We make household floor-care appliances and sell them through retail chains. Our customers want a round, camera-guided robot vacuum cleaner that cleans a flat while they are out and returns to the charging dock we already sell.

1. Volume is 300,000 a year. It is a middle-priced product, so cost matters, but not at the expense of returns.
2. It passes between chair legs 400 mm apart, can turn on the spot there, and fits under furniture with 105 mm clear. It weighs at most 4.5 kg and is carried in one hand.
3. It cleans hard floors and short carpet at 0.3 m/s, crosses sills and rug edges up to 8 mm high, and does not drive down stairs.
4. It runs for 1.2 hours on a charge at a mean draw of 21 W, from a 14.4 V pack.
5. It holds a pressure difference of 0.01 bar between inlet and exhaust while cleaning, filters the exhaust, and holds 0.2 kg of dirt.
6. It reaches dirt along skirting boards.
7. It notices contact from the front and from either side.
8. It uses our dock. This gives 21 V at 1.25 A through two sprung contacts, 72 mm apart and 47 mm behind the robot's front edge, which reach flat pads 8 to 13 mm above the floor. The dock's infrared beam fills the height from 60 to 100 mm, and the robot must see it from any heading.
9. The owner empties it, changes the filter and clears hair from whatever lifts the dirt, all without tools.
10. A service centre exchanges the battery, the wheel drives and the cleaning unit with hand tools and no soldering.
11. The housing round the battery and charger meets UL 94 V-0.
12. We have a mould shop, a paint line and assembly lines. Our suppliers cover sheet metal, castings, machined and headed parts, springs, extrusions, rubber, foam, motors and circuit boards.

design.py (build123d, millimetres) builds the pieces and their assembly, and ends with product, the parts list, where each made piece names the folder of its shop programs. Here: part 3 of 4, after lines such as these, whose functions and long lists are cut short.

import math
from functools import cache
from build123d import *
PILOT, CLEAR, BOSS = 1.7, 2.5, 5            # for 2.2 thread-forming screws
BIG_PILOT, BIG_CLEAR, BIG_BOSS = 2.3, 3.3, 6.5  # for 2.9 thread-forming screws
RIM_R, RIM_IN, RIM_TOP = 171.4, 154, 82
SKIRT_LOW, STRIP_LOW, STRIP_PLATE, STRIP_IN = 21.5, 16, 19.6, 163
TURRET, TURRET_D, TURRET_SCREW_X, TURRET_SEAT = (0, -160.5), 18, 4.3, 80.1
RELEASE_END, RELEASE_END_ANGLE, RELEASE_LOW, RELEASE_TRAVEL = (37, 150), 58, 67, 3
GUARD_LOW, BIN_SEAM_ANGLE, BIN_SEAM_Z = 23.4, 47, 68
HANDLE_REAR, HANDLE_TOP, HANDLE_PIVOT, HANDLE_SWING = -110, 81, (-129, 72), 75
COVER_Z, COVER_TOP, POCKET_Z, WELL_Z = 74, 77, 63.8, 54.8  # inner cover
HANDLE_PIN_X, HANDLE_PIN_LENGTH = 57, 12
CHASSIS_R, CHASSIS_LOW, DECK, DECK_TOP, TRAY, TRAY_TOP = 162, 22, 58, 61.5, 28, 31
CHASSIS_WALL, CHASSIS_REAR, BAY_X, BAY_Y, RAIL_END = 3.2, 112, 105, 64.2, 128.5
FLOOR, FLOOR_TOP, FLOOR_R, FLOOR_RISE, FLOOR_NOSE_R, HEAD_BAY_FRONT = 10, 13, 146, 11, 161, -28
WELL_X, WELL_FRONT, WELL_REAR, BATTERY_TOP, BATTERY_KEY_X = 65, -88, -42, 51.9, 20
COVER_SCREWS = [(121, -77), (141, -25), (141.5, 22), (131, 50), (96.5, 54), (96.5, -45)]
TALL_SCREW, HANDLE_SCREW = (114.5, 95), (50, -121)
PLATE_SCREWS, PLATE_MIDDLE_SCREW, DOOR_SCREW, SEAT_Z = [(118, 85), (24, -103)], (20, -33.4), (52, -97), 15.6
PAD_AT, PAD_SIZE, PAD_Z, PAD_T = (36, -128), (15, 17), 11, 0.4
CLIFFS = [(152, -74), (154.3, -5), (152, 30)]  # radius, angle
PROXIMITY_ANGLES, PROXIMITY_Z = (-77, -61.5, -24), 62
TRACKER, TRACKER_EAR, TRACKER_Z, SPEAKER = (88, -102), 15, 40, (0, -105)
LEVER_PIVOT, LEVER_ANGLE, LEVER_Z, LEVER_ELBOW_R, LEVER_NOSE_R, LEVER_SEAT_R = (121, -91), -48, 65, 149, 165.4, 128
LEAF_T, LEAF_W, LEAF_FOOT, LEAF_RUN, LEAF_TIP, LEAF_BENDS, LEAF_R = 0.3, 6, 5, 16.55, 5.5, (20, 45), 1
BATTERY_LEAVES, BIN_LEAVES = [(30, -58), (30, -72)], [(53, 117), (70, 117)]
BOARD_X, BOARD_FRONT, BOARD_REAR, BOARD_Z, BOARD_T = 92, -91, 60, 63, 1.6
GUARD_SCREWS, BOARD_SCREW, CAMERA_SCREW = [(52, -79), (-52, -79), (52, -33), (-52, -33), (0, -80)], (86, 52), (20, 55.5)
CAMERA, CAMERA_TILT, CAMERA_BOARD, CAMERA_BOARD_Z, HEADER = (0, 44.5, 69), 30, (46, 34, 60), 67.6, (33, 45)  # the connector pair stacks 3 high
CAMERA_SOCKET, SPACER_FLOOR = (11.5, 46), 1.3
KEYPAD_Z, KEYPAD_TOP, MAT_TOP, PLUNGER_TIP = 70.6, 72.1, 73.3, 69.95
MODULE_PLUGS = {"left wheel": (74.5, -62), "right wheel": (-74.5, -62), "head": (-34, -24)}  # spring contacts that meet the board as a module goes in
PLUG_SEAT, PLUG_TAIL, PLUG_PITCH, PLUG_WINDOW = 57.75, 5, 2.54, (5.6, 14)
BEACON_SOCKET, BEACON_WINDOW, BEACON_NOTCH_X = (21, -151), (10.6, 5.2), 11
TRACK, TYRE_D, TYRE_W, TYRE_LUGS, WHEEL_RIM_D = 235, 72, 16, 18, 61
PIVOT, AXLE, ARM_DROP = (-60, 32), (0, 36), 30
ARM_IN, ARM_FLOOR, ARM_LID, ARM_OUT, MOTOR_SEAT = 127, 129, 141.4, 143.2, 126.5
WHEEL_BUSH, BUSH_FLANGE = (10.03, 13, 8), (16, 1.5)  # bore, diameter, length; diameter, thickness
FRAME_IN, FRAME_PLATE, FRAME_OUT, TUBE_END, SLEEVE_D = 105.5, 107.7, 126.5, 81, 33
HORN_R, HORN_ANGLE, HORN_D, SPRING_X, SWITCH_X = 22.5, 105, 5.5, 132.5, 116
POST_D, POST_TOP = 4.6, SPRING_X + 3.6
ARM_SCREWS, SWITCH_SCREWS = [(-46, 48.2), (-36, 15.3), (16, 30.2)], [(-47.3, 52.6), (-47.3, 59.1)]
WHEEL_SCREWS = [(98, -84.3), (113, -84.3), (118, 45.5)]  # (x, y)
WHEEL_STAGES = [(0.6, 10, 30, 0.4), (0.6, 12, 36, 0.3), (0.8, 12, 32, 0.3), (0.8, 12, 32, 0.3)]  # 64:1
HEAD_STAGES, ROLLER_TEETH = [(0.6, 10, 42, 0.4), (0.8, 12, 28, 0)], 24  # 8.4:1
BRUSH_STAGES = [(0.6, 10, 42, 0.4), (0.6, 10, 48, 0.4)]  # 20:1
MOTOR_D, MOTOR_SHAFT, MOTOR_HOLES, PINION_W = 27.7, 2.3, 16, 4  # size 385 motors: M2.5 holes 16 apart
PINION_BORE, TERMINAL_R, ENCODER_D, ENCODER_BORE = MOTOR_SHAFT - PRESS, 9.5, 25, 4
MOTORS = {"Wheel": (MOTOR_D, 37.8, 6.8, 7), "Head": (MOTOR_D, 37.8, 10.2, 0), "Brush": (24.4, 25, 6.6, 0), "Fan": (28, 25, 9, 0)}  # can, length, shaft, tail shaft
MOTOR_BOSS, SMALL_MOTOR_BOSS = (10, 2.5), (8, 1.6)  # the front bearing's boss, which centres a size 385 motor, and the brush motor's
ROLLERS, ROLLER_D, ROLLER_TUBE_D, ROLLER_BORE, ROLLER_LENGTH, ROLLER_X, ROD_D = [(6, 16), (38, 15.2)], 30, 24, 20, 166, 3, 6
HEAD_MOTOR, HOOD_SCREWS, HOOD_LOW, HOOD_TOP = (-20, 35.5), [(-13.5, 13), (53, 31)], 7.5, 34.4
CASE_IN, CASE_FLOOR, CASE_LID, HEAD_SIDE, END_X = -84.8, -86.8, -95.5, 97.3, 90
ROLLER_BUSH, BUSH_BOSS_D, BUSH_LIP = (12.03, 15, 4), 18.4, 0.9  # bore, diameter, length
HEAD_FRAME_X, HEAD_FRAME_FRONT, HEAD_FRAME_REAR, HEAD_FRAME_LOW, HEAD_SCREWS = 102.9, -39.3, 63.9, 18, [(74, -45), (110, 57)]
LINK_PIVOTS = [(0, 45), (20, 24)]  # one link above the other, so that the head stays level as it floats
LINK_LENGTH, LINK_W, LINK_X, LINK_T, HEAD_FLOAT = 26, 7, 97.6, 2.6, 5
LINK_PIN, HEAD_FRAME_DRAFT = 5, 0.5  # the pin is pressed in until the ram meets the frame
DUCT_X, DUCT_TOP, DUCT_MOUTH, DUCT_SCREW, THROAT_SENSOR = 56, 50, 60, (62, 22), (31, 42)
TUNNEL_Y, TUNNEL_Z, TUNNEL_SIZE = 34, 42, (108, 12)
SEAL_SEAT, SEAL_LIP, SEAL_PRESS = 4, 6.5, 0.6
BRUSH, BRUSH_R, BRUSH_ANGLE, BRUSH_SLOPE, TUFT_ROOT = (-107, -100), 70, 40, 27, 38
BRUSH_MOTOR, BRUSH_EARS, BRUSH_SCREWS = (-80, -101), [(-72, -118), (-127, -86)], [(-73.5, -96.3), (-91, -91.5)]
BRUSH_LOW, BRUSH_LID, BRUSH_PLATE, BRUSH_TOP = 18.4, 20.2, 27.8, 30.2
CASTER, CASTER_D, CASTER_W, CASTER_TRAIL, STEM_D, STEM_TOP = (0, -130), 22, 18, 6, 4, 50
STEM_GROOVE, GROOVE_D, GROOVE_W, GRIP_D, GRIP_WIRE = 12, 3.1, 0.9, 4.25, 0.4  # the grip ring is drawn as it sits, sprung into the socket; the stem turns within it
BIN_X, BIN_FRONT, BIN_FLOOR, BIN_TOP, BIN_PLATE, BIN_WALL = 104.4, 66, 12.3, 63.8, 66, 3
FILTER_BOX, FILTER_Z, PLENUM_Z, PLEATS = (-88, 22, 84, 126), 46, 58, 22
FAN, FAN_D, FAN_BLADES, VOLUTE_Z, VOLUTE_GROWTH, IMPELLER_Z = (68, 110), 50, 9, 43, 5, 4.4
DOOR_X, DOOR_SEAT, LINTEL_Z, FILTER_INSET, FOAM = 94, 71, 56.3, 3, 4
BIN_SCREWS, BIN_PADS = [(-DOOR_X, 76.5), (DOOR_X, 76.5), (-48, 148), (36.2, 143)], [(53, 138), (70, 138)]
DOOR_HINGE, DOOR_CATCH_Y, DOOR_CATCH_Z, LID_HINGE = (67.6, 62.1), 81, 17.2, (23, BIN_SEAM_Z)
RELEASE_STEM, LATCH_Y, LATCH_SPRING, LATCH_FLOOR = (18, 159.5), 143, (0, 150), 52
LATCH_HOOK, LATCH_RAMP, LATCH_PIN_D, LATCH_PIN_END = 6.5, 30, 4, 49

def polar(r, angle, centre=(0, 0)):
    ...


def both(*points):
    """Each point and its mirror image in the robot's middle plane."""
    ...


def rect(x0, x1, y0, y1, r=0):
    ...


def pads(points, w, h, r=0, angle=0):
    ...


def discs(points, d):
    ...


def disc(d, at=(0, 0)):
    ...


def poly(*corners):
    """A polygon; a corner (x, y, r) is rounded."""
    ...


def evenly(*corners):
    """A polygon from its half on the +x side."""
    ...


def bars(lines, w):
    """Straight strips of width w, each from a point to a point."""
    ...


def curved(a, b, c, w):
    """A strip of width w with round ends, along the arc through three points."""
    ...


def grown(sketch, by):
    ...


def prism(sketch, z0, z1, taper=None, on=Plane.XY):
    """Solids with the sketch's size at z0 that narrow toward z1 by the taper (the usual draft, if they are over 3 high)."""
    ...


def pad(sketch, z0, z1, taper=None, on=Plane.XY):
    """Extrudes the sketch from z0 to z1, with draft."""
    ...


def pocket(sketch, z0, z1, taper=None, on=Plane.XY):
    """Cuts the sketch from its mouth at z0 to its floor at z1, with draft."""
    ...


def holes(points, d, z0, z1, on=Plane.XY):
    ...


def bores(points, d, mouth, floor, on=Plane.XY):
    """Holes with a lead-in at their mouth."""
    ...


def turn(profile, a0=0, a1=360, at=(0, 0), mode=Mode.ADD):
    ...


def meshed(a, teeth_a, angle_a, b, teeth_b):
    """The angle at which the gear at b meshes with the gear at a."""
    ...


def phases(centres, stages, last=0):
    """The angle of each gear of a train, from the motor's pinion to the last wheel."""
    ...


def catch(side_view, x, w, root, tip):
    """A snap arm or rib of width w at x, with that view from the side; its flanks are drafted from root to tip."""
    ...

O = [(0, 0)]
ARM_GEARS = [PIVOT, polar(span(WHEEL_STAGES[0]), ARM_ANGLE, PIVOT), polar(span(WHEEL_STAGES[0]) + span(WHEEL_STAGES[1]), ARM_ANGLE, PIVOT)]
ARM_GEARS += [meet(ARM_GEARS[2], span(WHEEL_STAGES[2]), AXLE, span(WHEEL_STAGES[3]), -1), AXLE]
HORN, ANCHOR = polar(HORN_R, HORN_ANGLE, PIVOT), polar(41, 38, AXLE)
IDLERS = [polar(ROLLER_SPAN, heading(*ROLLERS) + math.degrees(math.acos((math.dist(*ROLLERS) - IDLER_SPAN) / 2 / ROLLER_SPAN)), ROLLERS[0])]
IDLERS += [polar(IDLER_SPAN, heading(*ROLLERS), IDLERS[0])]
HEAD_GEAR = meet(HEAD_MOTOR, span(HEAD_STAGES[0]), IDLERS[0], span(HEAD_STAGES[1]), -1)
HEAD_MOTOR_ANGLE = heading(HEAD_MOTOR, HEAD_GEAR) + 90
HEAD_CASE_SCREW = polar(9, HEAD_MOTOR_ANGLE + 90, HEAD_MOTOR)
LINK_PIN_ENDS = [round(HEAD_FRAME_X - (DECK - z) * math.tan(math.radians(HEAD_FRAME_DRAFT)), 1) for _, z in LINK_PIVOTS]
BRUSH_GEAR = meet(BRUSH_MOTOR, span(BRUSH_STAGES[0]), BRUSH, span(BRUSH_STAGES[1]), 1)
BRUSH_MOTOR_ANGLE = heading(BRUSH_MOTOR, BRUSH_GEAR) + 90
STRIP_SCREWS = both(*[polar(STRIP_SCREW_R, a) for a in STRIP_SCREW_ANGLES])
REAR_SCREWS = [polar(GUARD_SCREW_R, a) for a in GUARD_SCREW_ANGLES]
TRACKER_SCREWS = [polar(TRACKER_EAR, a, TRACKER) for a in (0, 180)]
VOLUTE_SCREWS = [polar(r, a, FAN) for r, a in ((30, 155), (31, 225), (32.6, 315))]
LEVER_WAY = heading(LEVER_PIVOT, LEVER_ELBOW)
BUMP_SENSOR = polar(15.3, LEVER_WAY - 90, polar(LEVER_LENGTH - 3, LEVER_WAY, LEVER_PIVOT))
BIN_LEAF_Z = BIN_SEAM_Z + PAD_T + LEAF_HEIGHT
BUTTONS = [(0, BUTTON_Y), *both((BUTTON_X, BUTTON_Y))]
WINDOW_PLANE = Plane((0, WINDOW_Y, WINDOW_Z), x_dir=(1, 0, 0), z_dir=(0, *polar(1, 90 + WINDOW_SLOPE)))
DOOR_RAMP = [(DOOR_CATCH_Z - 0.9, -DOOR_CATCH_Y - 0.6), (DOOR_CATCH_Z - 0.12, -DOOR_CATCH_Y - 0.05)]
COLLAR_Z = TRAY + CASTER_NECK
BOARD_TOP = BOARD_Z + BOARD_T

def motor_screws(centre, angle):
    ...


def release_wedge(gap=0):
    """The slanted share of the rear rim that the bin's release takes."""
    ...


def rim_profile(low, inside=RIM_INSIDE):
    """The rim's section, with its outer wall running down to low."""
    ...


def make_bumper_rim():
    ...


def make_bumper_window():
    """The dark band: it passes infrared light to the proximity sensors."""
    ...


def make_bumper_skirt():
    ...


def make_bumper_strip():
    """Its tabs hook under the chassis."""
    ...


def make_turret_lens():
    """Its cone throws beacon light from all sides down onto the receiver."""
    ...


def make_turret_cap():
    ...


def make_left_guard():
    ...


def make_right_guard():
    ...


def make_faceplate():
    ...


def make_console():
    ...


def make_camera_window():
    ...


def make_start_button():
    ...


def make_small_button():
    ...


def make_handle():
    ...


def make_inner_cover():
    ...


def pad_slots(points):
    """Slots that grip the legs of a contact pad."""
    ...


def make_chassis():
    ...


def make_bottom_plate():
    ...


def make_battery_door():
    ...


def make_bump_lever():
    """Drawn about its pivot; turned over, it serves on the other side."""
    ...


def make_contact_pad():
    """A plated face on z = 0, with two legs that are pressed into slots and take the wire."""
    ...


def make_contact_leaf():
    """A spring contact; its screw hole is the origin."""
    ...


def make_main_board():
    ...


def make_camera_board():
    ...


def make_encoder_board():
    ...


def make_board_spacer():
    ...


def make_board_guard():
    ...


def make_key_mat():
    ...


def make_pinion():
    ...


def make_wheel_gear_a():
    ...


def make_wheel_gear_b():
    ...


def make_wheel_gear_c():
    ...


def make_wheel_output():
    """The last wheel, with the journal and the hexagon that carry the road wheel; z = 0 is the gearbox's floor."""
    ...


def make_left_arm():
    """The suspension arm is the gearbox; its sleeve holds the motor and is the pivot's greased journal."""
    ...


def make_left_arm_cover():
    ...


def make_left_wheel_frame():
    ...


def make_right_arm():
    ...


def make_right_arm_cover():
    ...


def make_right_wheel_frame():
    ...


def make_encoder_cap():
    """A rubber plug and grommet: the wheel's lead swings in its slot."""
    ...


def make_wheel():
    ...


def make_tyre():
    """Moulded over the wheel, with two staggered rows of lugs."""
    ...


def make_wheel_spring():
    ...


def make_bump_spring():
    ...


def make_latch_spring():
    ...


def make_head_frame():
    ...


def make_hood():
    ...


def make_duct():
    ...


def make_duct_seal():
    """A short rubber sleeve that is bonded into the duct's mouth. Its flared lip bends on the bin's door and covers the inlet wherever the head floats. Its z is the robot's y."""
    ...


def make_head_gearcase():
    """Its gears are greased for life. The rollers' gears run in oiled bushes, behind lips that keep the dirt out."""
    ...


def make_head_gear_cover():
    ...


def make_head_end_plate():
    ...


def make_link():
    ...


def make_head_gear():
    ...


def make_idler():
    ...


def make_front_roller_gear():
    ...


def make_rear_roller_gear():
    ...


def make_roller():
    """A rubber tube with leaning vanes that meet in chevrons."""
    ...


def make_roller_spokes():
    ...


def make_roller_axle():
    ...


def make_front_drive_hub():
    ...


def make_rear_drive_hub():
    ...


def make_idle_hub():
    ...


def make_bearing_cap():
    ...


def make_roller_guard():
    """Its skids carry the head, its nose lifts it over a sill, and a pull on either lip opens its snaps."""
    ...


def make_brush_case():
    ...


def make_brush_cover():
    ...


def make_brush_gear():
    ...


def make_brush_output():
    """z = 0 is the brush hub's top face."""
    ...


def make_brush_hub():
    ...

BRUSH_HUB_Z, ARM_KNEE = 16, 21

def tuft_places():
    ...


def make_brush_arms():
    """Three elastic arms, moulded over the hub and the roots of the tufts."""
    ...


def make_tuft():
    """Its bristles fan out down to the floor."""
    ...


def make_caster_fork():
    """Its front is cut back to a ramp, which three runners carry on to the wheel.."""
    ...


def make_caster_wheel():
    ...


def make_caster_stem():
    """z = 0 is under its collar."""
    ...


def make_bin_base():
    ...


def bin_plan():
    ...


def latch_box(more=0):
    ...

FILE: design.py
def make_bin_top():
    x0, x1, y0, y1 = FILTER_BOX
    well, plenum = lambda m: rect(x0 - m, x1 + m, y0 - m, y1 + m, 1 + m), lambda m: rect(x0 - m, 96 + m, y0 - m, y1 + m, 1 + m) + disc(61 + 2 * m, FAN)
    with BuildPart() as part:
        pad(bin_plan(), BIN_TOP, BIN_PLATE)
        pad(rect(0.3 - DOOR_X, DOOR_X - 0.3, DOOR_SEAT, DOOR_SEAT + 1.4) - discs(BIN_SCREWS, 9), BIN_TOP, LINTEL_Z)  # lintel for the door's gasket
        pad(plenum(2), BIN_TOP, PLENUM_Z - 2)
        pad(well(1.9), PLENUM_Z - 2, FILTER_Z - 2)
        pad(latch_box(2), BIN_TOP, LATCH_FLOOR - 2)
        pocket(plenum(0), BIN_PLATE, PLENUM_Z)
        pocket(well(-0.1), PLENUM_Z, FILTER_Z)
        pocket(latch_box(), BIN_PLATE, LATCH_FLOOR)
        pocket(pads([(x0 + 16 + k * (x1 - x0 - 32) / 3, (y0 + y1) / 2) for k in range(4)], 23, y1 - y0 - 9, 2), FILTER_Z, FILTER_Z - 2)
        holes([FAN], 26, PLENUM_Z, PLENUM_Z - 2)
        holes(VOLUTE_SCREWS, CLEAR, PLENUM_Z, PLENUM_Z - 2)
        # the spring stands round a blind tube that guides the latch's pin
        pad(disc(6.4, LATCH_SPRING), LATCH_FLOOR, LATCH_FLOOR + 3)
        pad(disc(7.4, LATCH_SPRING), LATCH_FLOOR - 2, LATCH_PIN_END - RELEASE_TRAVEL - 2)
        pocket(disc(LATCH_PIN_D + 0.15, LATCH_SPRING), LATCH_FLOOR + 3, LATCH_PIN_END - RELEASE_TRAVEL - 0.5)
        bores([LATCH_SPRING], LATCH_PIN_D + 0.1, LATCH_FLOOR + 3, LATCH_FLOOR + 2)
        pad(pads(both((10, LATCH_Y + 8)), 1.6, 16), LATCH_FLOOR, BIN_TOP - RELEASE_TRAVEL)
        pocket(pads([(x, y + PAD_SIZE[1] / 2) for x, y in BIN_PADS], 6, 4), BIN_PLATE, BIN_TOP)
        holes(BIN_SCREWS, 8.8, BIN_TOP, BIN_PLATE)
    return part.part


def lid_slots():
    """They take the filter lid's pins."""
    _, _, y0, y1 = FILTER_BOX
    return prism(pads([(LID_HINGE[0], y0 - 3), (LID_HINGE[0], y1 + 3)], 2.5, 3), BIN_PLATE, LID_HINGE[1] + 1.2)


def make_bin_cover():
    x0, _, y0, y1 = FILTER_BOX
    with BuildPart() as part:
        pad(bin_plan() - (release_wedge(0.8) - disc(2 * 168)), BIN_PLATE, BIN_SEAM_Z)
        pocket(rect(x0 - 2.2, LID_HINGE[0] + 2.2, y0 - 1.7, y1 + 1.7), BIN_PLATE, BIN_SEAM_Z)
        pad(pads([(LID_HINGE[0], y0 - 3.7), (LID_HINGE[0], y1 + 3.7)], 6, 4), BIN_SEAM_Z, LID_HINGE[1] + 2.8)
        add(lid_slots(), mode=Mode.SUBTRACT)
        pad(discs(both(RELEASE_STEM), 9.4), BIN_SEAM_Z, BIN_SEAM_Z + 5.5)
        pocket(discs(both(RELEASE_STEM), 6.35), BIN_SEAM_Z + 5.5, BIN_PLATE)
        pocket(rect(-8.3, 8.3, LATCH_Y - LATCH_HOOK - 0.3, LATCH_Y + 0.3), BIN_PLATE, BIN_SEAM_Z)
        pocket(pad_slots(BIN_PADS), BIN_PLATE, BIN_SEAM_Z)
        pad(discs(BIN_SCREWS, 8.4), BIN_PLATE, BIN_TOP)  # cups that sink the screws' heads
        holes(BIN_SCREWS, 5.9, BIN_SEAM_Z, BIN_TOP + 1.6)
        holes(BIN_SCREWS, BIG_CLEAR, BIN_TOP, BIN_TOP + 1.6)
    return part.part


def make_filter_lid():
    """Its knuckle rests on the bin's top, and it folds back flat onto the cover.."""
    x0, _, y0, y1 = FILTER_BOX
    x = LID_HINGE[0]
    with BuildPart() as part:
        pad(rect(x0 - 2, x, y0 - 1.5, y1 + 1.5), BIN_PLATE, BIN_SEAM_Z)
        pad(disc(4, LID_HINGE), -y0 + 1.5, -y1 - 1.5, 0, Plane.XZ)
        pad(disc(2.2, LID_HINGE), -y0 + 4, -y1 - 4, 0, Plane.XZ)
        pad(bars([((x0 + 3, y), (x - 9, y)) for y in (y0 + FILTER_INSET + 1.2, y1 - FILTER_INSET - 1.2)], 1.4), BIN_PLATE, PLENUM_Z)  # ribs that hold the filter down
        pocket(rect(x0 - 2, x0 - 0.5, (y0 + y1) / 2 - 8, (y0 + y1) / 2 + 8), BIN_PLATE, BIN_SEAM_Z)  # nail notch
    return part.part


def make_bin_door():
    """. Its x, y, z are the robot's x, z, -y."""
    x, (y, z), low = BIN_X - 3.3, DOOR_HINGE, DOOR_CATCH_Z
    along = Plane.YZ
    with BuildPart() as part:
        pad(rect(-x, x, BIN_FLOOR + 0.3, z), -BIN_FRONT, -BIN_FRONT - 2.2)
        pad(disc(3.2, (z, -y)), -x, x, 0, along)
        pad(disc(2.8, (z, -y)), -BIN_X + 0.2, BIN_X - 0.2, 0, along)
        pocket(pads([(0, TUNNEL_Z)], TUNNEL_SIZE[0], TUNNEL_SIZE[1] + 1, 2), -BIN_FRONT, -BIN_FRONT - 2.2)
        pad(bars([((-x + 10, v), (x - 12, v)) for v in (24, 55)], 1.4), -BIN_FRONT - 2.2, -BIN_FRONT - 5.2)
        pocket(rect(-4.5, 4.5, low - 2, low), -BIN_FRONT, -BIN_FRONT - 2.2)
        catch(poly((low, -BIN_FRONT - 2.2), (low + 1.6, -BIN_FRONT - 2.2), (low + 1.3, -DOOR_CATCH_Y - 3.5), (low + 0.3, -DOOR_CATCH_Y - 3.5), (low - 0.9, -DOOR_CATCH_Y - 1.1),
                   *DOOR_RAMP), 0, 8, -BIN_FRONT - 2.2, -DOOR_CATCH_Y - 4)  # a finger in the inlet pulls it open
    return part.part


def door_gasket_edges():
    """Outside and inside: x, then the lowest and highest z."""
    return (BIN_X - 3.4, BIN_FLOOR + 0.4, LINTEL_Z + FOAM), (BIN_X - 3.4 - FOAM, DOOR_CATCH_Z - 0.1, LINTEL_Z)


def make_door_gasket():
    outside, inside = (rect(-x, x, low, high, 1) for x, low, high in door_gasket_edges())
    with BuildPart() as part:
        pad(outside - inside, 0, FOAM, 0)
    return part.part


def filter_outline(more=0):
    x0, x1, y0, y1 = FILTER_BOX
    inset = FILTER_INSET - more
    return rect(x0 + inset, x1 - inset, y0 + inset, y1 - inset, 1 + more / 4)


def make_filter_gasket():
    """It seals the filter's frame in its well.."""
    with BuildPart() as part:
        pad(filter_outline(FOAM) - filter_outline(), 0, FOAM, 0)
    return part.part


def make_release():
    with BuildPart() as part:
        turn(rim_profile(RELEASE_LOW), 70, 110)
        add(prism(release_wedge(), RELEASE_LOW - 1, RIM_TOP + 1), mode=Mode.INTERSECT)
        pad(discs(both(RELEASE_STEM), 6.15), 79.2, BIN_PLATE, 0.5)
        holes(both(RELEASE_STEM), PILOT, BIN_PLATE, BIN_PLATE + 8)
    return part.part


def make_latch():
    """The release carries it."""
    front, top = LATCH_Y - LATCH_HOOK, COVER_Z - 1
    crest = (LATCH_Y - 0.8, top)
    side_view = poly((front - 1, BIN_PLATE), (LATCH_Y + 1, BIN_PLATE), (LATCH_Y + 1, top), crest, polar(LATCH_HOOK + 1, 180 + LATCH_RAMP, crest))
    with BuildPart() as part:
        pad(evenly((10, front - 1.5, 2), (22.5, RELEASE_STEM[1] - 4, 3), (22.5, RELEASE_STEM[1] + 4, 3)), BIN_TOP, BIN_PLATE)
        add(prism(rect(-8, 8, front, LATCH_Y), BIN_PLATE, top)[0] & prism(side_view, -9, 9, 0, Plane.YZ)[0])
        pocket(rect(-6, 6, front + 1.8, LATCH_Y - 2), BIN_TOP, top - 4.2)
        pad(disc(6.4, LATCH_SPRING), BIN_TOP, BIN_TOP - 3)
        pad(disc(LATCH_PIN_D, LATCH_SPRING), BIN_TOP - 3, LATCH_PIN_END, 0.5)
        pocket(disc(2.6, LATCH_SPRING), BIN_PLATE, BIN_TOP - 1.5)
        holes(both(RELEASE_STEM), CLEAR, BIN_TOP, BIN_PLATE)
    return part.part


def make_volute():
    """The fan's spiral housing, open toward the grille."""
    spiral = lambda more: [polar(FAN_D / 2 + 1.2 + VOLUTE_GROWTH * k / 6 + more, 100 + 280 * k / 6) for k in range(7)]
    screws, top = [(x - FAN[0], y - FAN[1]) for x, y in VOLUTE_SCREWS], PLENUM_Z - 2 - VOLUTE_Z
    with BuildPart() as part:
        with BuildSketch(mode=Mode.PRIVATE) as wall:
            with BuildLine():
                for line in (spiral(0), spiral(1.8)):
                    for k in (0, 2, 4):
                        ThreePointArc(*line[k:k + 3])
                for k in (0, -1):
                    Line(spiral(0)[k], spiral(1.8)[k])
            make_face()
        pad(wall.sketch + discs(screws, BOSS), 2, top)
        pad(wall.sketch + poly(*spiral(0.9)) + disc(FAN_D + 6) + discs(screws, BOSS), 0, 2)
        pocket(discs(screws, PILOT + 0.05), top, top - 6.5)
        bores(O, MOTOR_BOSS[0] + 0.1, 0, 2)
        holes(motor_screws((0, 0), 0), 2.7, 0, 2)
    return part.part


def make_impeller():
    """It is pressed on until the shaft meets the floor of its bore, which sets the blades' gap.."""
    r, floor = FAN_D / 2, MOTORS["Fan"][2] - IMPELLER_Z
    blades = Sketch() + [curved(polar(11, a), polar(18, a - 22), polar(r - 0.7, a - 34), 1.2) for a in range(0, 360, 360 // FAN_BLADES)]
    with BuildPart() as part:
        turn([(0, -1.4), (3, -1.4), (3.05, 0), (r, 0), (r, 1.4), (5.5, 1.4), (2.2, floor + 1.2), (0, floor + 1.2)])
        bores(O, PINION_BORE, -1.4, floor)
        pad(blades, 1.4, 8)
    return part.part


# ---------------------------------------------------------------- bought parts
def cross_recess(top, size):
    pocket(pads(O, size, size / 4) + pads(O, size / 4, size), top, top - size / 3, 0)


@cache
def make_screw(d, length):
    head, high = {2.2: (4.2, 1.83), 2.5: (5, 2.1), 2.9: (5.5, 2.41)}[d]
    tip = (0.38 * d, 0.3) if d == 2.5 else (0.1 * d, 0.8 * d)
    with BuildPart() as part:
        turn([(0, -length), (tip[0], -length), (d / 2, tip[1] - length), (d / 2, 0), (head / 2, 0), (head / 2, high, 0.5 * high), (0, high)])
        cross_recess(high, d)
    return part.part


@cache
def make_dowel(d, length):
    with BuildPart() as part:
        Cylinder(d / 2, length, align=(Align.CENTER, Align.CENTER, Align.MIN))
        chamfer(part.edges().filter_by(GeomType.CIRCLE), d / 10)
    return part.part


def make_motor(name):
    """The front face is z = 0."""
    d, length, _, _ = MOTORS[name]
    boss, high = SMALL_MOTOR_BOSS if name == "Brush" else MOTOR_BOSS
    with BuildPart() as part:
        turn([(1.2, high), (boss / 2, high), (boss / 2, 0), (d / 2, 0, 1), (d / 2, -length), (4, -length), (4, -length - 1.2), (1.2, -length - 1.2), (1.2, -length + 3), (d / 2 - 3.5, -length + 3), (d / 2 - 3.5, -4), (1.2, -4)])
        holes(motor_screws((0, 0), 0), 2.5, 0, -3.6)
        pad(pads(both((TERMINAL_R, 0)), 0.5, 2), -length, -length - (3 if name == "Wheel" else 2), 0)  # terminals
    return part.part


def make_rotor(name):
    d, length, shaft, tail = MOTORS[name]
    with BuildPart() as part:
        pad(disc(MOTOR_SHAFT), shaft, -length - (tail or 1), 0)
        pad(disc(d - 7.8), -4.15, -length + 3.15, 0)
    return part.part


def annulus(inner, outer, high):
    with BuildPart() as part:
        pad(disc(outer) - disc(inner), 0, high, 0)
    return part.part


def make_wheel_bush():
    with BuildPart() as part:
        add(annulus(*WHEEL_BUSH))
        add(annulus(WHEEL_BUSH[0], *BUSH_FLANGE))
    return part.part


def make_grip_ring():
    with BuildPart() as part:
        with BuildSketch(Plane.XZ):
            with Locations(((GRIP_D - GRIP_WIRE) / 2, 0)):
                Circle(GRIP_WIRE / 2)
        revolve(axis=Axis.Z, revolution_arc=290)
    return part.part


def make_drop_switch():
    (y, low), (_, high) = SWITCH_SCREWS
    with BuildPart() as part:
        pad(rect(y - 3.2, y + 3.3, low - 3.1, high + 3.2), 0, 5.8, 0)
        holes(SWITCH_SCREWS, 2.3, 0, 5.8)
        pad(rect(y + 3, y + 5.5, high + 0.5, high + 1) + rect(y + 3, y + 5.5, high + 2.2, high + 2.7), 2, 3.8, 0)  # terminals
    return part.part


def make_switch_lever():
    (y, low), (_, high) = SWITCH_SCREWS
    with BuildPart() as part:
        pad(poly((y - 3.2, high + 3.2), (y - 3.2, high + 2.4), (y - 5.5, low - 2), (y - 5.65, low - 2), (y - 3.35, high + 2.4), (y - 3.35, high + 3.35),
                 (y + 1, high + 3.35), (y + 1, high + 3.2)), 1, 4.8, 0)
    return part.part


def snap_arms(window, panel, low, w):
    """Two arms that rise from the foot of a case and catch under a panel whose top is z = 0; the window is that long in x."""
    x, under = window / 2 - 0.2, -panel - 0.1
    for s in (1, -1):
        corners = [(x - 2.9, low), (x, low), (x, under - 2), (x + 0.7, under - 0.4), (x + 0.7, under), (x, under), (x, -0.6), (x - 0.8, -0.6), (x - 0.8, low + 0.8), (x - 2.9, low + 0.8)]
        pad(poly(*[(s * u, v) for u, v in corners]), -w / 2, w / 2, 0, Plane.XZ)


def make_cliff_sensor():
    """An infrared pair in a clear case that snaps into a floor whose top is z = 0."""
    with BuildPart() as part:
        pad(pads(O, 15.6, 7, 0.5), 0, -10.5, 0)
        pad(pads(O, 23, 7, 0.5), 0, 1.5)
        snap_arms(20.2, TRAY_TOP - TRAY, -10.5, 5)
        pad(discs(both((4, 0)), 4.6), -10.5, -11.5)
    return part.part


def contact_points():
    """Where a module's eight spring contacts stand, about their middle; they run along x."""
    return [((k - 1.5) * PLUG_PITCH, s * PLUG_PITCH / 2) for k in range(4) for s in (1, -1)]


def make_module_contacts():
    """z = 0 is its seat; its plungers are drawn pushed in by 1 of their 1.4."""
    w, length = PLUG_WINDOW
    with BuildPart() as part:
        pad(pads(O, length - 3.4, w - 0.2), -PLUG_TAIL, 3, 0)
        pad(pads(O, length + 2.5, w + 1.8), 0, 1.2)
        snap_arms(length, PLUG_SEAT - DECK + 2.2, -PLUG_TAIL, 4)
        pad(discs(contact_points(), 1.1), 3, BOARD_Z - PLUG_SEAT)
    return part.part


def make_beacon_socket():
    """z = 0 is its seat; its mouth faces down."""
    length, w = BEACON_WINDOW
    with BuildPart() as part:
        pad(pads(O, length - 3.2, w - 0.2), -6, 5, 0)
        pad(pads(O, length + 2.4, w + 1.8), 0, 1.2)
        snap_arms(length, TRAY_TOP - TRAY, -6, 3.5)
        pocket(pads(O, 4.6, 3), -6, -2, 0)
    return part.part


def make_proximity_sensor():
    """An infrared pair whose flanges straddle the chassis wall; x points outward."""
    high = COVER_Z - PROXIMITY_Z - 0.1
    with BuildPart() as part:
        pad(rect(-5.8, 0, -6, 6) + rect(-5, -CHASSIS_WALL - 0.4, -7.5, 7.5), 0, high, 0)
        pad(rect(0, 1.2, -7.5, 7.5), 0, high - 3, 0)
        holes(both((3, 5)), 4, 1.2, 0.5, Plane.YZ)
    return part.part


def make_bump_sensor():
    """A slotted light barrier; its screw hole is the origin, and its slot opens toward +x."""
    with BuildPart() as part:
        pad(poly((-3, 0), (12, 0), (12, 1.6), (6, 1.6), (6, 5.4), (12, 5.4), (12, 7), (3, 7), (3, 1.6), (-3, 1.6)), -3, 3, 0, Plane.XZ)
        holes(O, CLEAR, 0, 2)
    return part.part


def make_tracker():
    with BuildPart() as part:
        turn([(0, -6), (8.5, -6), (9.5, FLOOR_TOP - TRACKER_Z), (11, FLOOR_TOP - TRACKER_Z), (11, 6), (0, 6)])
        pad(pads(O, 2 * TRACKER_EAR + 7, 8, 3), 0, -2)
        holes(both((TRACKER_EAR, 0)), CLEAR, 0, -2)
    return part.part


def make_speaker():
    with BuildPart() as part:
        turn([(0, 1.8), (9.5, 0.6), (9.5, 0), (11.5, 0), (11.5, 2.5), (7, 3.5), (7, 6), (0, 6)])
    return part.part


def make_camera():
    with BuildPart() as part:
        view, foot = Plane.XY.rotated((90 - CAMERA_TILT, 0, 0)), BOARD_TOP + SPACER_FLOOR - CAMERA[2]
        pad(pads(O, 7, 7), -2, 2, 0, view)
        pad(disc(5.6), 2, 4, 0, view)
        holes(O, 2.6, 4, 3.4, view)
        pad(pads([(0, 0.5)], 7, 6), foot, -1.5, 0)
        pocket(pads(O, 8, 8), foot, foot - 1)
    return part.part


def make_header():
    """The main board's half of the connector pair."""
    with BuildPart() as part:
        pad(pads(O, 4.7, 3.8), 0, 2.3)
        pocket(pads(O, 3.4, 2.2), 2.3, 0.7)
    return part.part


def make_board_socket():
    """The camera board's half; z = 0 is the main board."""
    high = CAMERA_BOARD_Z - BOARD_TOP
    with BuildPart() as part:
        pad(pads(O, 4.6, 3.8), high, 2.3)
        pad(pads(O, 3.3, 2.1), 2.3, 0.8)
    return part.part


def make_led():
    with BuildPart() as part:
        turn([(0, 0), (1.9, 0), (1.9, 1), (1.5, 1), (1.5, 5.16, 1.45), (0, 5.16)])
        pad(pads(both((1.25, 0)), 0.5, 0.5), 0, -4, 0)  # leads
    return part.part


def make_receiver():
    with BuildPart() as part:
        turn([(0, 0), (1.5, 0), (1.5, 5, 1.2), (0, 5)])
    return part.part


def make_dirt_sensor():
    with BuildPart() as part:
        pad(disc(15), 0, 0.3)
        pad(disc(10), 0.3, 0.6)
    return part.part


def make_battery():
    with BuildPart() as part:
        pad(rect(-WELL_X + 0.4, WELL_X - 0.4, WELL_FRONT + 0.4, WELL_REAR - 0.4, 4), FLOOR_TOP, BATTERY_TOP, 0)
        pocket(pads(both((35, WELL_REAR), (52, WELL_FRONT - 5)), 16, 13), FLOOR_TOP, SEAT_Z + 0.5, 0)  # recesses for the door's tongues and screw seats
        pocket(pads([(BATTERY_KEY_X, WELL_FRONT)], 3, 5), BATTERY_TOP, TRAY - 1, 0)  # key groove
    return part.part


def make_filter():
    x0, x1, y0, y1 = FILTER_BOX
    frame, high, edge = filter_outline(), PLENUM_Z - FILTER_Z, FILTER_INSET + 1.6
    folds = [(x0 + edge + (x1 - x0 - 2 * edge) * k / (2 * PLEATS), 1 + (high - 3.4) * (k % 2)) for k in range(2 * PLEATS + 1)]
    with BuildPart() as part:
        pad(frame - grown(frame, -2.4), 0, high, 0)
        pad(poly(*folds, *[(x, z + 1.6) for x, z in folds[::-1]]), -y0 - edge, -y1 + edge, 0, Plane.XZ)
    return part.part


# ---------------------------------------------------------------- places
SIDES = (1, -1)  # left, right
ACROSS, OVER = Plane.YZ.location, Rot(180, 0, 0)


def facing(way, at, x, angle=0):
    """At the point (y, z) and x, with the piece's z along way * x, turned by angle about x."""
    return ACROSS * Pos(*at, x) * Rot(0, 0, angle) * Rot(0 if way > 0 else 180, 0, 0)


def up(at, z, angle=0):
    return Pos(*at, z) * Rot(0, 0, angle)


def down(at, z, angle=0):
    return up(at, z, angle) * OVER


def toward(start, end, gap=0):
    way = (Vector(end) - Vector(start)).normalized()
    return Plane(Vector(start) + way * gap, z_dir=way).location


def sided(s, point):
    return (s * point[0], *point[1:])


def turned(s, angle):
    return angle if s > 0 else 180 - angle


if __name__ == "__main__":
    short, small, usual, middle, long, longest = (make_screw(2.2, length) for length in (4.5, 6.5, 8, 9.5, 13, 19))
    big, motor_screw = make_screw(2.9, 9.5), make_screw(2.5, 5)
    pinion, wheel_motor, wheel_rotor, leaf, contact_pad = make_pinion(), make_motor("Wheel"), make_rotor("Wheel"), make_contact_leaf(), make_contact_pad()
    gear_a, gear_b, gear_c, output, tyre = make_wheel_gear_a(), make_wheel_gear_b(), make_wheel_gear_c(), make_wheel_output(), make_tyre()
    idler, link, lever, small_button = make_idler(), make_link(), make_bump_lever(), make_small_button()
    cliff, proximity, spokes, idle_hub, cap = make_cliff_sensor(), make_proximity_sensor(), make_roller_spokes(), make_idle_hub(), make_bearing_cap()
    contacts, wheel_bush, roller_bush = make_module_contacts(), make_wheel_bush(), annulus(*ROLLER_BUSH)
    arm_phase = phases(ARM_GEARS, WHEEL_STAGES)
    brush_phase = phases([BRUSH_MOTOR, BRUSH_GEAR, BRUSH], BRUSH_STAGES, BRUSH_ANGLE)
    idler_teeth = HEAD_STAGES[1][2]
    head_phase = phases([HEAD_MOTOR, HEAD_GEAR, IDLERS[0]], HEAD_STAGES, meshed(ROLLERS[0], ROLLER_TEETH, 0, IDLERS[0], idler_teeth))
    head_phase.append(meshed(IDLERS[0], idler_teeth, head_phase[2], IDLERS[1], idler_teeth))
    rear_phase = meshed(IDLERS[1], idler_teeth, head_phase[3], ROLLERS[1], ROLLER_TEETH)
    roller_start, roller_end, gears_x = ROLLER_X - ROLLER_LENGTH / 2, ROLLER_X + ROLLER_LENGTH / 2, CASE_FLOOR - 0.4
    spring_ends = {s: [(s * SPRING_X, *p) for p in (HORN, ANCHOR)] for s in SIDES}
    bump_ends = {s: [sided(s, (*polar(r, LEVER_ANGLE), LEVER_Z)) for r in (LEVER_SEAT_R, LEVER_ELBOW_R - 3)] for s in SIDES}
    caster_axle, brush_at, encoder_x = (CASTER[1] + CASTER_TRAIL, CASTER_D / 2), up(BRUSH, BRUSH_HUB_Z, BRUSH_ANGLE), MOTOR_SEAT - MOTORS["Wheel"][1] - 1.4

    assembly = Compound(children=[
        Location() * make_chassis(),  # Chassis-1
        Location() * make_inner_cover(),  # Inner cover-1
        *[up(p, COVER_TOP) * usual for p in both(*COVER_SCREWS, TALL_SCREW)],  # Cover screw
        *[up(p, POCKET_Z) * usual for p in both(HANDLE_SCREW)],  # Cover screw
        Location() * make_faceplate(),  # Faceplate-1
        Location() * make_console(),  # Console-1
        WINDOW_PLANE.location * make_camera_window(),  # Camera window-1
        up(BUTTONS[0], MAT_TOP) * make_start_button(),  # Start button-1
        *[up(p, MAT_TOP) * small_button for p in BUTTONS[1:]],  # Small button
        Location() * make_handle(),  # Handle-1
        *[facing(s, HANDLE_PIVOT, s * HANDLE_PIN_X) * make_dowel(3, HANDLE_PIN_LENGTH) for s in SIDES],  # Handle pin
        Location() * make_left_guard(),  # Left guard-1
        Location() * make_right_guard(),  # Right guard-1
        *[down(p, DECK) * middle for p in both(*REAR_SCREWS)],  # Guard screw
        Location() * make_bottom_plate(),  # Bottom plate-1
        *[down(p, SEAT_Z - 2) * big for p in both(*PLATE_SCREWS, PLATE_MIDDLE_SCREW)],  # Plate screw
        Location() * make_battery(),  # Battery-1
        Location() * make_battery_door(),  # Battery door-1
        *[down(p, SEAT_Z - 2) * big for p in both(DOOR_SCREW)],  # Door screw
        *[down(p, DECK, 180 * (p[0] > 0)) * leaf for p in both(*BATTERY_LEAVES)],  # Contact leaf
        *[down(p, BIN_LEAF_Z, 90) * leaf for p in BIN_LEAVES],  # Contact leaf
        *[down(p, DECK - LEAF_T) * short for p in both(*BATTERY_LEAVES)],  # Leaf screw
        *[down(p, BIN_LEAF_Z - LEAF_T) * short for p in BIN_LEAVES],  # Leaf screw
        *[up(p, PAD_Z - PAD_T) * contact_pad for p in both(PAD_AT)],  # Contact pad
        *[down(p, BIN_SEAM_Z + PAD_T) * contact_pad for p in BIN_PADS],  # Contact pad
        # bumper
        Location() * make_bumper_rim(),  # Bumper rim-1
        Location() * make_bumper_window(),  # Bumper window-1
        Location() * make_bumper_skirt(),  # Bumper skirt-1
        Location() * make_bumper_strip(),  # Bumper strip-1
        *[down(p, STRIP_PLATE) * small for p in STRIP_SCREWS],  # Strip screw
        up(TURRET, RIM_TOP + 0.2) * make_turret_lens(),  # Turret lens-1

        up(TURRET, RIM_TOP + 6) * make_turret_cap(),  # Turret cap-1
        up(TURRET, RIM_TOP + 0.2) * make_receiver(),  # Beacon receiver-1
        *[down(p, TURRET_SEAT) * small for p in both((TURRET_SCREW_X, TURRET[1]))],  # Turret screw
        *[up(sided(s, LEVER_PIVOT), LEVER_Z) * Rot(0, 90 - 90 * s, 0) * lever for s in SIDES],  # Bump lever
        *[toward(*bump_ends[s]) * make_bump_spring() for s in SIDES],  # Bump spring
        *[up(sided(s, BUMP_SENSOR), DECK_TOP, turned(s, LEVER_WAY + 90)) * make_bump_sensor() for s in SIDES],  # Bump sensor
        *[up(p, DECK_TOP + 1.6) * small for p in both(BUMP_SENSOR)],  # Sensor screw
        # sensors and boards
        *[up(sided(s, polar(r, a)), TRAY_TOP, turned(s, a) + 90) * cliff for r, a in CLIFFS for s in SIDES],  # Cliff sensor
        *[up(sided(s, polar(CHASSIS_R + 0.1, a)), PROXIMITY_Z, turned(s, a)) * proximity for a in PROXIMITY_ANGLES for s in SIDES],  # Proximity sensor
        up(TRACKER, TRACKER_Z) * make_tracker(),  # Floor tracker-1
        *[down(p, TRACKER_Z - 2) * small for p in TRACKER_SCREWS],  # Tracker screw
        up(SPEAKER, TRAY_TOP) * make_speaker(),  # Speaker-1
        up(BEACON_SOCKET, TRAY_TOP) * make_beacon_socket(),  # Beacon socket-1
        *[up(p, PLUG_SEAT, 90) * contacts for p in MODULE_PLUGS.values()],  # Module contacts
        Pos(0, 0, BOARD_Z) * make_main_board(),  # Main board-1
        up(HEADER, BOARD_TOP) * make_header(),  # Board header-1
        up(HEADER, BOARD_TOP) * make_board_socket(),  # Board socket-1
        Pos(0, 0, BOARD_TOP) * make_board_spacer(),  # Board spacer-1
        Pos(0, 0, CAMERA_BOARD_Z) * make_camera_board(),  # Camera board-1
        Pos(CAMERA) * make_camera(),  # Camera-1
        Location() * make_board_guard(),  # Board guard-1
        Location() * make_key_mat(),  # Key mat-1
        *[up(p, BOARD_TOP + 1.5) * usual for p in GUARD_SCREWS],  # Board guard screw
        *[up(p, BOARD_TOP) * small for p in both(BOARD_SCREW)],  # Board screw
        *[up(p, CAMERA_BOARD_Z + 1) * middle for p in both(CAMERA_SCREW)],  # Camera board screw
        # wheel modules
        ACROSS * make_left_wheel_frame(),  # Left wheel frame-1
        ACROSS * make_right_wheel_frame(),  # Right wheel frame-1
        ACROSS * make_left_arm(),  # Left arm-1
        ACROSS * make_right_arm(),  # Right arm-1
        ACROSS * make_left_arm_cover(),  # Left arm cover-1
        ACROSS * make_right_arm_cover(),  # Right arm cover-1
        *[facing(s, p, s * ARM_OUT) * small for s in SIDES for p in ARM_SCREWS],  # Arm screw
        *[facing(s, PIVOT, s * MOTOR_SEAT, HORN_ANGLE) * wheel_motor for s in SIDES],  # Wheel motor
        *[facing(s, PIVOT, s * MOTOR_SEAT) * wheel_rotor for s in SIDES],  # Wheel rotor
        *[facing(s, p, s * ARM_FLOOR) * motor_screw for s in SIDES for p in motor_screws(PIVOT, HORN_ANGLE)],  # Motor screw
        *[facing(s, PIVOT, s * (ARM_FLOOR + 0.3), arm_phase[0]) * pinion for s in SIDES],  # Pinion
        *[facing(s, ARM_GEARS[1], s * (ARM_FLOOR + 0.35), arm_phase[1]) * gear_a for s in SIDES],  # Wheel gear A
        *[facing(s, ARM_GEARS[2], s * (ARM_FLOOR + 3.7), arm_phase[2]) * gear_b for s in SIDES],  # Wheel gear B
        *[facing(-s, ARM_GEARS[3], s * (ARM_LID - 0.3), arm_phase[3]) * gear_c for s in SIDES],  # Wheel gear C
        *[facing(s, AXLE, s * ARM_FLOOR) * output for s in SIDES],  # Wheel output gear
        *[facing(s, ARM_GEARS[1], s * (ARM_IN + 0.9)) * make_dowel(2, 16) for s in SIDES],  # Thin gear pin
        *[facing(s, p, s * (ARM_IN + 0.9)) * make_dowel(3, 16) for s in SIDES for p in ARM_GEARS[2:4]],  # Gear pin
        *[facing(s, AXLE, s * (ARM_FLOOR - WHEEL_BUSH[2])) * wheel_bush for s in SIDES],  # Wheel bush
        *[facing(s, AXLE, s * TRACK / 2) * make_wheel() for s in SIDES],  # Wheel
        *[facing(s, AXLE, s * TRACK / 2, -90) * tyre for s in SIDES],  # Tyre
        *[facing(-s, AXLE, s * (TRACK / 2 - 5.5)) * big for s in SIDES],  # Wheel screw
        *[facing(-s, PIVOT, s * encoder_x, HORN_ANGLE + 90 + 90 * s) * make_encoder_board() for s in SIDES],  # Encoder board
        *[facing(-s, PIVOT, s * (encoder_x - 3)) * annulus(MOTOR_SHAFT + 0.04, 12, 2) for s in SIDES],  # Encoder magnet
        *[facing(s, PIVOT, s * TUBE_END, HORN_ANGLE + 90 - 90 * s) * make_encoder_cap() for s in SIDES],  # Encoder cap
        *[facing(-s, HORN, s * (FRAME_IN - 0.2)) * annulus(3.2, 7, 0.5) for s in SIDES],  # Horn washer
        *[facing(-s, HORN, s * (FRAME_IN - 0.7)) * small for s in SIDES],  # Horn screw
        *[toward(*spring_ends[s], POST_D / 2) * make_wheel_spring() for s in SIDES],  # Wheel spring
        *[facing(s, p, s * POST_TOP) * annulus(3.2, 7, 0.5) for s in SIDES for p in (HORN, ANCHOR)],  # Spring washer
        *[facing(s, p, s * (POST_TOP + 0.5)) * small for s in SIDES for p in (HORN, ANCHOR)],  # Spring screw
        *[ACROSS * Pos(0, 0, s * (SWITCH_X + 2.9) - 2.9) * make_drop_switch() for s in SIDES],  # Drop switch
        *[ACROSS * Pos(0, 0, s * (SWITCH_X + 2.9) - 2.9) * make_switch_lever() for s in SIDES],  # Switch lever
        *[facing(s, p, s * (SWITCH_X + 5.8)) * long for s in SIDES for p in SWITCH_SCREWS],  # Switch screw
        *[down(sided(s, p), DECK - 2.45) * big for s in SIDES for p in WHEEL_SCREWS],  # Module screw
        # cleaning head
        Location() * make_head_frame(),  # Head frame-1
        *[down(p, DECK - 2.2) * big for p in both(*HEAD_SCREWS)],  # Head screw
        *[ACROSS * Pos(*p, s * (LINK_X + LINK_T / 2) - LINK_T / 2) * link for p in LINK_PIVOTS for s in SIDES],  # Link
        *[facing(s, p, s * (end - LINK_PIN)) * make_dowel(3, LINK_PIN) for p, end in zip(LINK_PIVOTS, LINK_PIN_ENDS) for s in SIDES],  # Link pin
        Location() * make_hood(),  # Hood-1
        ACROSS * make_head_gearcase(),  # Head gearcase-1
        ACROSS * make_head_gear_cover(),  # Head gear cover-1
        ACROSS * make_head_end_plate(),  # Head end plate-1
        *[facing(-1, p, -HEAD_SIDE) * longest for p in HOOD_SCREWS],  # Gearcase screw
        facing(-1, HEAD_CASE_SCREW, -HEAD_SIDE) * usual,  # Hood screw-1
        *[facing(1, p, END_X + 2.2) * usual for p in HOOD_SCREWS],  # Hood screw
        facing(-1, HEAD_MOTOR, CASE_IN, HEAD_MOTOR_ANGLE) * make_motor("Head"),  # Head motor-1
        facing(-1, HEAD_MOTOR, CASE_IN) * make_rotor("Head"),  # Head rotor-1
        *[facing(-1, p, CASE_FLOOR) * motor_screw for p in motor_screws(HEAD_MOTOR, HEAD_MOTOR_ANGLE)],  # Motor screw
        facing(1, HEAD_MOTOR, CASE_LID + 0.3, head_phase[0]) * pinion,  # Pinion-3
        facing(1, HEAD_GEAR, CASE_LID + 0.3, head_phase[1]) * make_head_gear(),  # Head gear-1
        *[facing(-1, p, gears_x, a) * idler for p, a in zip(IDLERS, head_phase[2:])],  # Idler
        *[facing(-1, p, CASE_IN - 0.9) * make_dowel(3, 10) for p in (HEAD_GEAR, *IDLERS)],  # Head gear pin
        *[facing(1, p, CASE_FLOOR) * roller_bush for p in ROLLERS],  # Roller bush
        facing(-1, ROLLERS[0], gears_x) * make_front_roller_gear(),  # Front roller gear-1
        facing(-1, ROLLERS[1], gears_x, rear_phase) * make_rear_roller_gear(),  # Rear roller gear-1
        facing(1, ROLLERS[0], roller_start) * make_front_drive_hub(),  # Front drive hub-1
        facing(1, ROLLERS[1], roller_start, rear_phase) * make_rear_drive_hub(),  # Rear drive hub-1
        facing(1, ROLLERS[0], ROLLER_X) * make_roller(),  # Front roller-1
        facing(-1, ROLLERS[1], ROLLER_X, rear_phase) * make_roller(),  # Rear roller-1
        *[facing(way, p, ROLLER_X) * spokes for way, p in zip(SIDES, ROLLERS)],  # Roller spokes
        *[facing(1, p, ROLLER_X) * make_roller_axle() for p in ROLLERS],  # Roller axle
        *[facing(-1, p, roller_end, a) * idle_hub for p, a in zip(ROLLERS, (0, rear_phase))],  # Idle hub
        *[facing(1, p, END_X - 2.2) * cap for p in ROLLERS],  # Bearing cap
        Location() * make_roller_guard(),  # Roller guard-1
        Location() * make_duct(),  # Duct-1
        *[up(p, HOOD_TOP + 2) * small for p in both(DUCT_SCREW)],  # Duct screw
        Pos(0, DUCT_MOUTH - SEAL_SEAT, TUNNEL_Z) * Rot(-90, 0, 0) * make_duct_seal(),  # Duct seal-1
        Pos(0, TUNNEL_Y, DUCT_TOP) * make_dirt_sensor(),  # Dirt sensor-1
        *[facing(-s, THROAT_SENSOR, s * (DUCT_X + 0.95)) * make_led() for s in SIDES],  # Bin-full sensor
        # side brush and caster
        Location() * make_brush_case(),  # Brush case-1
        Location() * make_brush_cover(),  # Brush cover-1
        *[down(p, BRUSH_LOW) * small for p in BRUSH_SCREWS],  # Brush case screw
        *[down(p, BRUSH_PLATE) * big for p in BRUSH_EARS],  # Brush drive screw
        down(BRUSH_MOTOR, BRUSH_TOP, BRUSH_MOTOR_ANGLE) * make_motor("Brush"),  # Brush motor-1
        down(BRUSH_MOTOR, BRUSH_TOP) * make_rotor("Brush"),  # Brush rotor-1
        *[down(p, BRUSH_PLATE) * motor_screw for p in motor_screws(BRUSH_MOTOR, BRUSH_MOTOR_ANGLE)],  # Motor screw
        down(BRUSH_MOTOR, BRUSH_PLATE - 0.2, brush_phase[0]) * pinion,  # Pinion-4
        down(BRUSH_GEAR, BRUSH_PLATE - 0.4, brush_phase[1]) * make_brush_gear(),  # Brush gear-1
        up(BRUSH_GEAR, BRUSH_LOW + 0.9) * make_dowel(2, 10),  # Brush gear pin-1
        brush_at * make_brush_output(),  # Brush output gear-1
        brush_at * make_brush_hub(),  # Brush hub-1
        brush_at * make_brush_arms(),  # Brush arms-1
        *[brush_at * place * make_tuft() for place in tuft_places()],  # Tuft
        down(BRUSH, BRUSH_HUB_Z - 4.5) * big,  # Brush screw-1
        up(CASTER, 0) * make_caster_fork(),  # Caster fork-1
        facing(1, caster_axle, 0) * make_caster_wheel(),  # Caster wheel-1
        facing(1, caster_axle, -13) * make_dowel(3, 26),  # Caster axle-1
        up(CASTER, COLLAR_Z) * make_caster_stem(),  # Caster stem-1
        up(CASTER, COLLAR_Z + STEM_GROOVE + GROOVE_W / 2) * make_grip_ring(),  # Grip ring-1
        # bin
        Location() * make_bin_base(),  # Bin base-1
        Location() * make_bin_top(),  # Bin top-1
        Location() * make_bin_cover(),  # Bin cover-1
        *[up(p, BIN_TOP + 1.6) * big for p in BIN_SCREWS],  # Bin screw
        Plane.XZ.location * make_bin_door(),  # Bin door-1
        Plane.XZ.location * Pos(0, 0, -BIN_FRONT - 2.2 - FOAM) * make_door_gasket(),  # Door gasket-1
        Pos(0, 0, FILTER_Z) * make_filter(),  # Filter-1
        Pos(0, 0, FILTER_Z + 4) * make_filter_gasket(),  # Filter gasket-1
        Location() * make_filter_lid(),  # Filter lid-1
        Location() * make_release(),  # Release-1
        Location() * make_latch(),  # Latch-1
        *[down(p, BIN_TOP) * usual for p in both(RELEASE_STEM)],  # Latch screw
        up(LATCH_SPRING, LATCH_FLOOR) * make_latch_spring(),  # Latch spring-1
        up(FAN, VOLUTE_Z) * make_volute(),  # Volute-1
        *[up(p, PLENUM_Z) * small for p in VOLUTE_SCREWS],  # Volute screw
        up(FAN, VOLUTE_Z) * make_motor("Fan"),  # Fan motor-1
        up(FAN, VOLUTE_Z) * make_rotor("Fan"),  # Fan rotor-1
        *[up(p, VOLUTE_Z + 2) * motor_screw for p in motor_screws(FAN, 0)],  # Motor screw
        up(FAN, VOLUTE_Z + IMPELLER_Z) * make_impeller(),  # Impeller-1
    ])

    # ------------------------------------------------------------ product
    X, Y, Z = (1, 0, 0), (0, 1, 0), (0, 0, 1)
    LEFT, RIGHT, FRONT, REAR, ABOVE, BELOW = X, (-1, 0, 0), (0, -1, 0), Y, Z, (0, 0, -1)
    GREY, BLACK, WHITE, POM = "#45474b plastic", "#1b1c1e plastic", "#ecebe4 plastic", "acetal (POM)"

    def some(name, first, last=None):
        return [f"{name}-{k}" for k in range(first, (last or first) + 1)]

    def each(k, *names):
        return [f"{name}-{k}" for name in names]

    def made(material, finish, *names, **more):
        return {name: {"folder": name.lower().replace(" ", "_"), "material": material, "finish": finish, **more} for name in names}

    def bought(what, *names, **more):
        return {name: {"bought": what, **more} for name in names}

    def motor(name, rating, grams):
        threads = [{"male": False, "d": 2.5, "pitch": 0.45, "from": [*p, 0], "to": [*p, -3.6]} for p in motor_screws((0, 0), 0)]
        return {f"{name} motor": {"bought": rating, "material": "steel", "finish": "zinc steel", "grams": round(0.65 * grams), "threads": threads},
                f"{name} rotor": {"bought": rating, "material": "steel", "finish": "steel", "grams": round(0.35 * grams)}}

    def put(copies, way=None, travel=30, **more):
        return {"put": [copies] if isinstance(copies, str) else copies, **({"from": way, "travel": travel} if way else {}), **more}

    def group(name, *steps):
        return {"group": name, "steps": list(steps)}

    def hinge(name, on, at, axis, **more):
        return {"name": name, "type": "hinge", "on": on, "moves": name, "at": at, "axis": axis, **more}

    def slide(name, on, at, axis, travel, **more):
        return {"name": name, "type": "slide", "on": on, "moves": name, "at": at, "axis": axis, "range": [0, travel], **more}

    def geared(follows, drive, ratio, follower, driver):
        return {"follows": follows, "drive": drive, "ratio": ratio, "between": [follower, driver]}

    def step_up(stage):
        return -stage[2] / stage[1]

    def lead(d, colour, body, *points):
        """A cable through points on one body; a point (body, x, y, z) lies on another."""
        spots = [Vector(p[-3:]) for p in points]
        ways = [((b - a).normalized() + (c - b).normalized() if 0 < k < len(spots) - 1 else c - a).normalized()
                for k, (a, b, c) in enumerate(zip(spots[:1] + spots, spots, spots[1:] + spots[-1:]))]
        return {"d": d, "finish": f"{colour} plastic", "through": [[p[0] if len(p) > 3 else body, [round(v, 1) for v in s], [round(v, 2) for v in w]] for p, s, w in zip(points, spots, ways)]}

    pieces = {
        **made("PC-ABS V0", BLACK, "Chassis", "Inner cover", "Bottom plate", "Battery door"),
        **made("ABS", BLACK, "Board spacer", "Duct", "Volute", "Caster fork"),
        **made("PA6-GF30", BLACK, "Left arm", "Right arm", "Left arm cover", "Right arm cover", "Hood", "Head gearcase", "Head gear cover", "Head end plate", "Impeller"),
        **made("PA6-GF30 V0", BLACK, "Head frame"),
        **made("PA6-GF30 V0", GREY, "Left wheel frame", "Right wheel frame"),
        **made("ABS", GREY, "Wheel"),
        **made(POM, GREY, "Brush case", "Brush cover"),
        **made("PC-ABS", GREY, "Bumper rim", "Bumper skirt", "Bumper strip", "Left guard", "Right guard", "Handle", "Release", "Bin base", "Bin door"),
        **made("PC-ABS", BLACK, "Bin top", "Bin cover"),
        **made("PC-ABS", "#d9c19c paint", "Faceplate"),
        **made("PC", "#0d0c0c plastic", "Bumper window"),
        **made("PC V0", "#0d0c0c plastic", "Console", "Small button"),
        **made("PC", GREY, "Turret cap"),
        **made("PC V0", "#c4c6c4 paint", "Start button"),
        **made("PC", "clear", "Turret lens", "Board guard"),
        **made("PC V0", "smoked clear", "Camera window"),
        **made("PC", "#5a1c1c plastic", "Roller guard", "Filter lid"),
        **made(POM, WHITE, "Bump lever", "Wheel gear A", "Wheel gear C", "Head gear", "Brush gear", "Link", "Latch", "Caster wheel", "Front roller gear", "Rear roller gear"),
        **made("PA6", WHITE, "Wheel gear B", "Wheel output gear", "Idler", "Brush output gear"),
        **made(POM, "#b3261e plastic", "Front drive hub", "Rear drive hub"),
        **made(POM, "#e8c21c plastic", "Idle hub", "Bearing cap"),
        **made("PP", "#e8c21c plastic", "Brush hub"),
        **made("TPE", "#55575a rubber", "Tyre", "Roller spokes", "Encoder cap"),
        **made("TPE", "#c9c9c6 rubber", "Front roller", folder="roller"),
        **made("TPE", "#5c5e5c rubber", "Rear roller", folder="roller"),
        **made("TPE", "white rubber", "Brush arms"),
        **made("rubber EPDM", "black rubber", "Duct seal"),
        **made("foam", "black foam", "Door gasket", "Filter gasket"),
        **made("silicone", "white rubber", "Key mat"),
        **made("brass C360", "brass", "Pinion"),
        **made("stainless steel 304", "stainless steel", "Roller axle"),
        **made("cold-heading steel C10C", "zinc steel", "Caster stem"),
        **made("spring steel", "steel", "Wheel spring", "Bump spring", "Latch spring"),
        **made("phosphor bronze", "nickel", "Contact leaf", flexible=True),
        **made("brass C260", "nickel", "Contact pad"),
        **made("FR4", "green", "Main board", "Camera board", "Encoder board"),
        **bought("TAPPING 2.2x4.5", "Leaf screw"),
        **bought("TAPPING 2.2x6.5", "Strip screw", "Turret screw", "Tracker screw", "Board screw", "Arm screw", "Horn screw", "Spring screw", "Duct screw", "Brush case screw",
                 "Volute screw", "Sensor screw"),
        **bought("TAPPING 2.2x8", "Cover screw", "Board guard screw", "Hood screw", "Latch screw"),
        **bought("TAPPING 2.2x9.5", "Guard screw", "Camera board screw"),
        **bought("TAPPING 2.2x13", "Switch screw"),
        **bought("TAPPING 2.2x19", "Gearcase screw"),
        **bought("TAPPING 2.9x9.5", "Plate screw", "Door screw", "Wheel screw", "Module screw", "Head screw", "Brush drive screw", "Brush screw", "Bin screw"),
        **bought("ISO7045 M2.5x5", "Motor screw"),  # bought with a patch of thread lock
        **bought("ISO7089 M3", "Horn washer", "Spring washer"),
        **bought("round wire snap ring for a 4 mm stem, wire 0.4, 4.5 across when free", "Grip ring", material="spring steel", finish="steel", grams=0.01, flexible=True),
        **bought("ISO2338 2x10", "Brush gear pin"), **bought("ISO2338 2x16", "Thin gear pin"),
        **bought("ISO2338 3x10", "Head gear pin"), **bought("ISO2338 3x16", "Gear pin"),
        **bought("knurled pin 3 x 26, knurled at one end", "Caster axle", material="steel", finish="steel", grams=1.4),
        **bought("half-length knurled pin 3 x 5", "Link pin", material="steel", finish="steel", grams=0.27),
        **bought("half-length knurled pin 3 x 12", "Handle pin", material="steel", finish="steel", grams=0.66),
        **bought("oiled sintered bronze flanged bush 10 x 13 x 8, flange 16 x 1.5", "Wheel bush", material="bronze", finish="bronze", grams=3.6),
        **bought("oiled sintered bronze plain bush 12 x 15 x 4", "Roller bush", material="bronze", finish="bronze", grams=1.7),
        **motor("Wheel", "brushed DC motor size 385, 14.4 V 10 W, 8300 rpm, with tail shaft", 86),
        **motor("Head", "brushed DC motor size 385, 14.4 V 15 W, 11000 rpm", 88),
        **motor("Brush", "brushed DC motor 24 x 25, 14.4 V 2 W, 6000 rpm", 44),
        **motor("Fan", "brushless DC motor 28 x 25 with built-in driver, 14.4 V 10 W, 18000 rpm, with knurled shaft", 58),
        **bought("8-pole ferrite encoder magnet 12 x 2", "Encoder magnet", material="ferrite", finish="black", grams=1),
        **bought("lever microswitch 13 x 6, 30 V 0.1 A", "Drop switch", material="plastic", finish="black plastic", grams=1),
        **bought("lever microswitch 13 x 6, 30 V 0.1 A", "Switch lever", material="stainless steel", finish="stainless steel", grams=0.05, flexible=True),
        **bought("lithium-ion battery pack 14.4 V 1800 mAh with protection board and thermistor", "Battery", material="plastic", finish="#2f6db0 plastic", grams=310),
        **bought("infrared cliff sensor 3.3 V, snap-in", "Cliff sensor", material="PC", finish="clear", grams=3),
        **bought("infrared proximity sensor 3.3 V", "Proximity sensor", material="plastic", finish="black plastic", grams=2),
        **bought("slotted optical sensor 3.3 V", "Bump sensor", material="plastic", finish="black plastic", grams=1),
        **bought("optical floor tracking sensor 3.3 V with lens tube", "Floor tracker", material="plastic", finish="black plastic", grams=12),
        **bought("piezo disc sensor 15 mm", "Dirt sensor", material="brass", finish="brass", grams=0.6),
        **bought("infrared beacon receiver 3 mm, 3.3 V", "Beacon receiver", material="plastic", finish="black plastic", grams=0.2),
        **bought("LED 3", "Bin-full sensor"),
        **bought("speaker 23 mm 8 ohm 0.5 W", "Speaker", material="steel", finish="black plastic", grams=6),
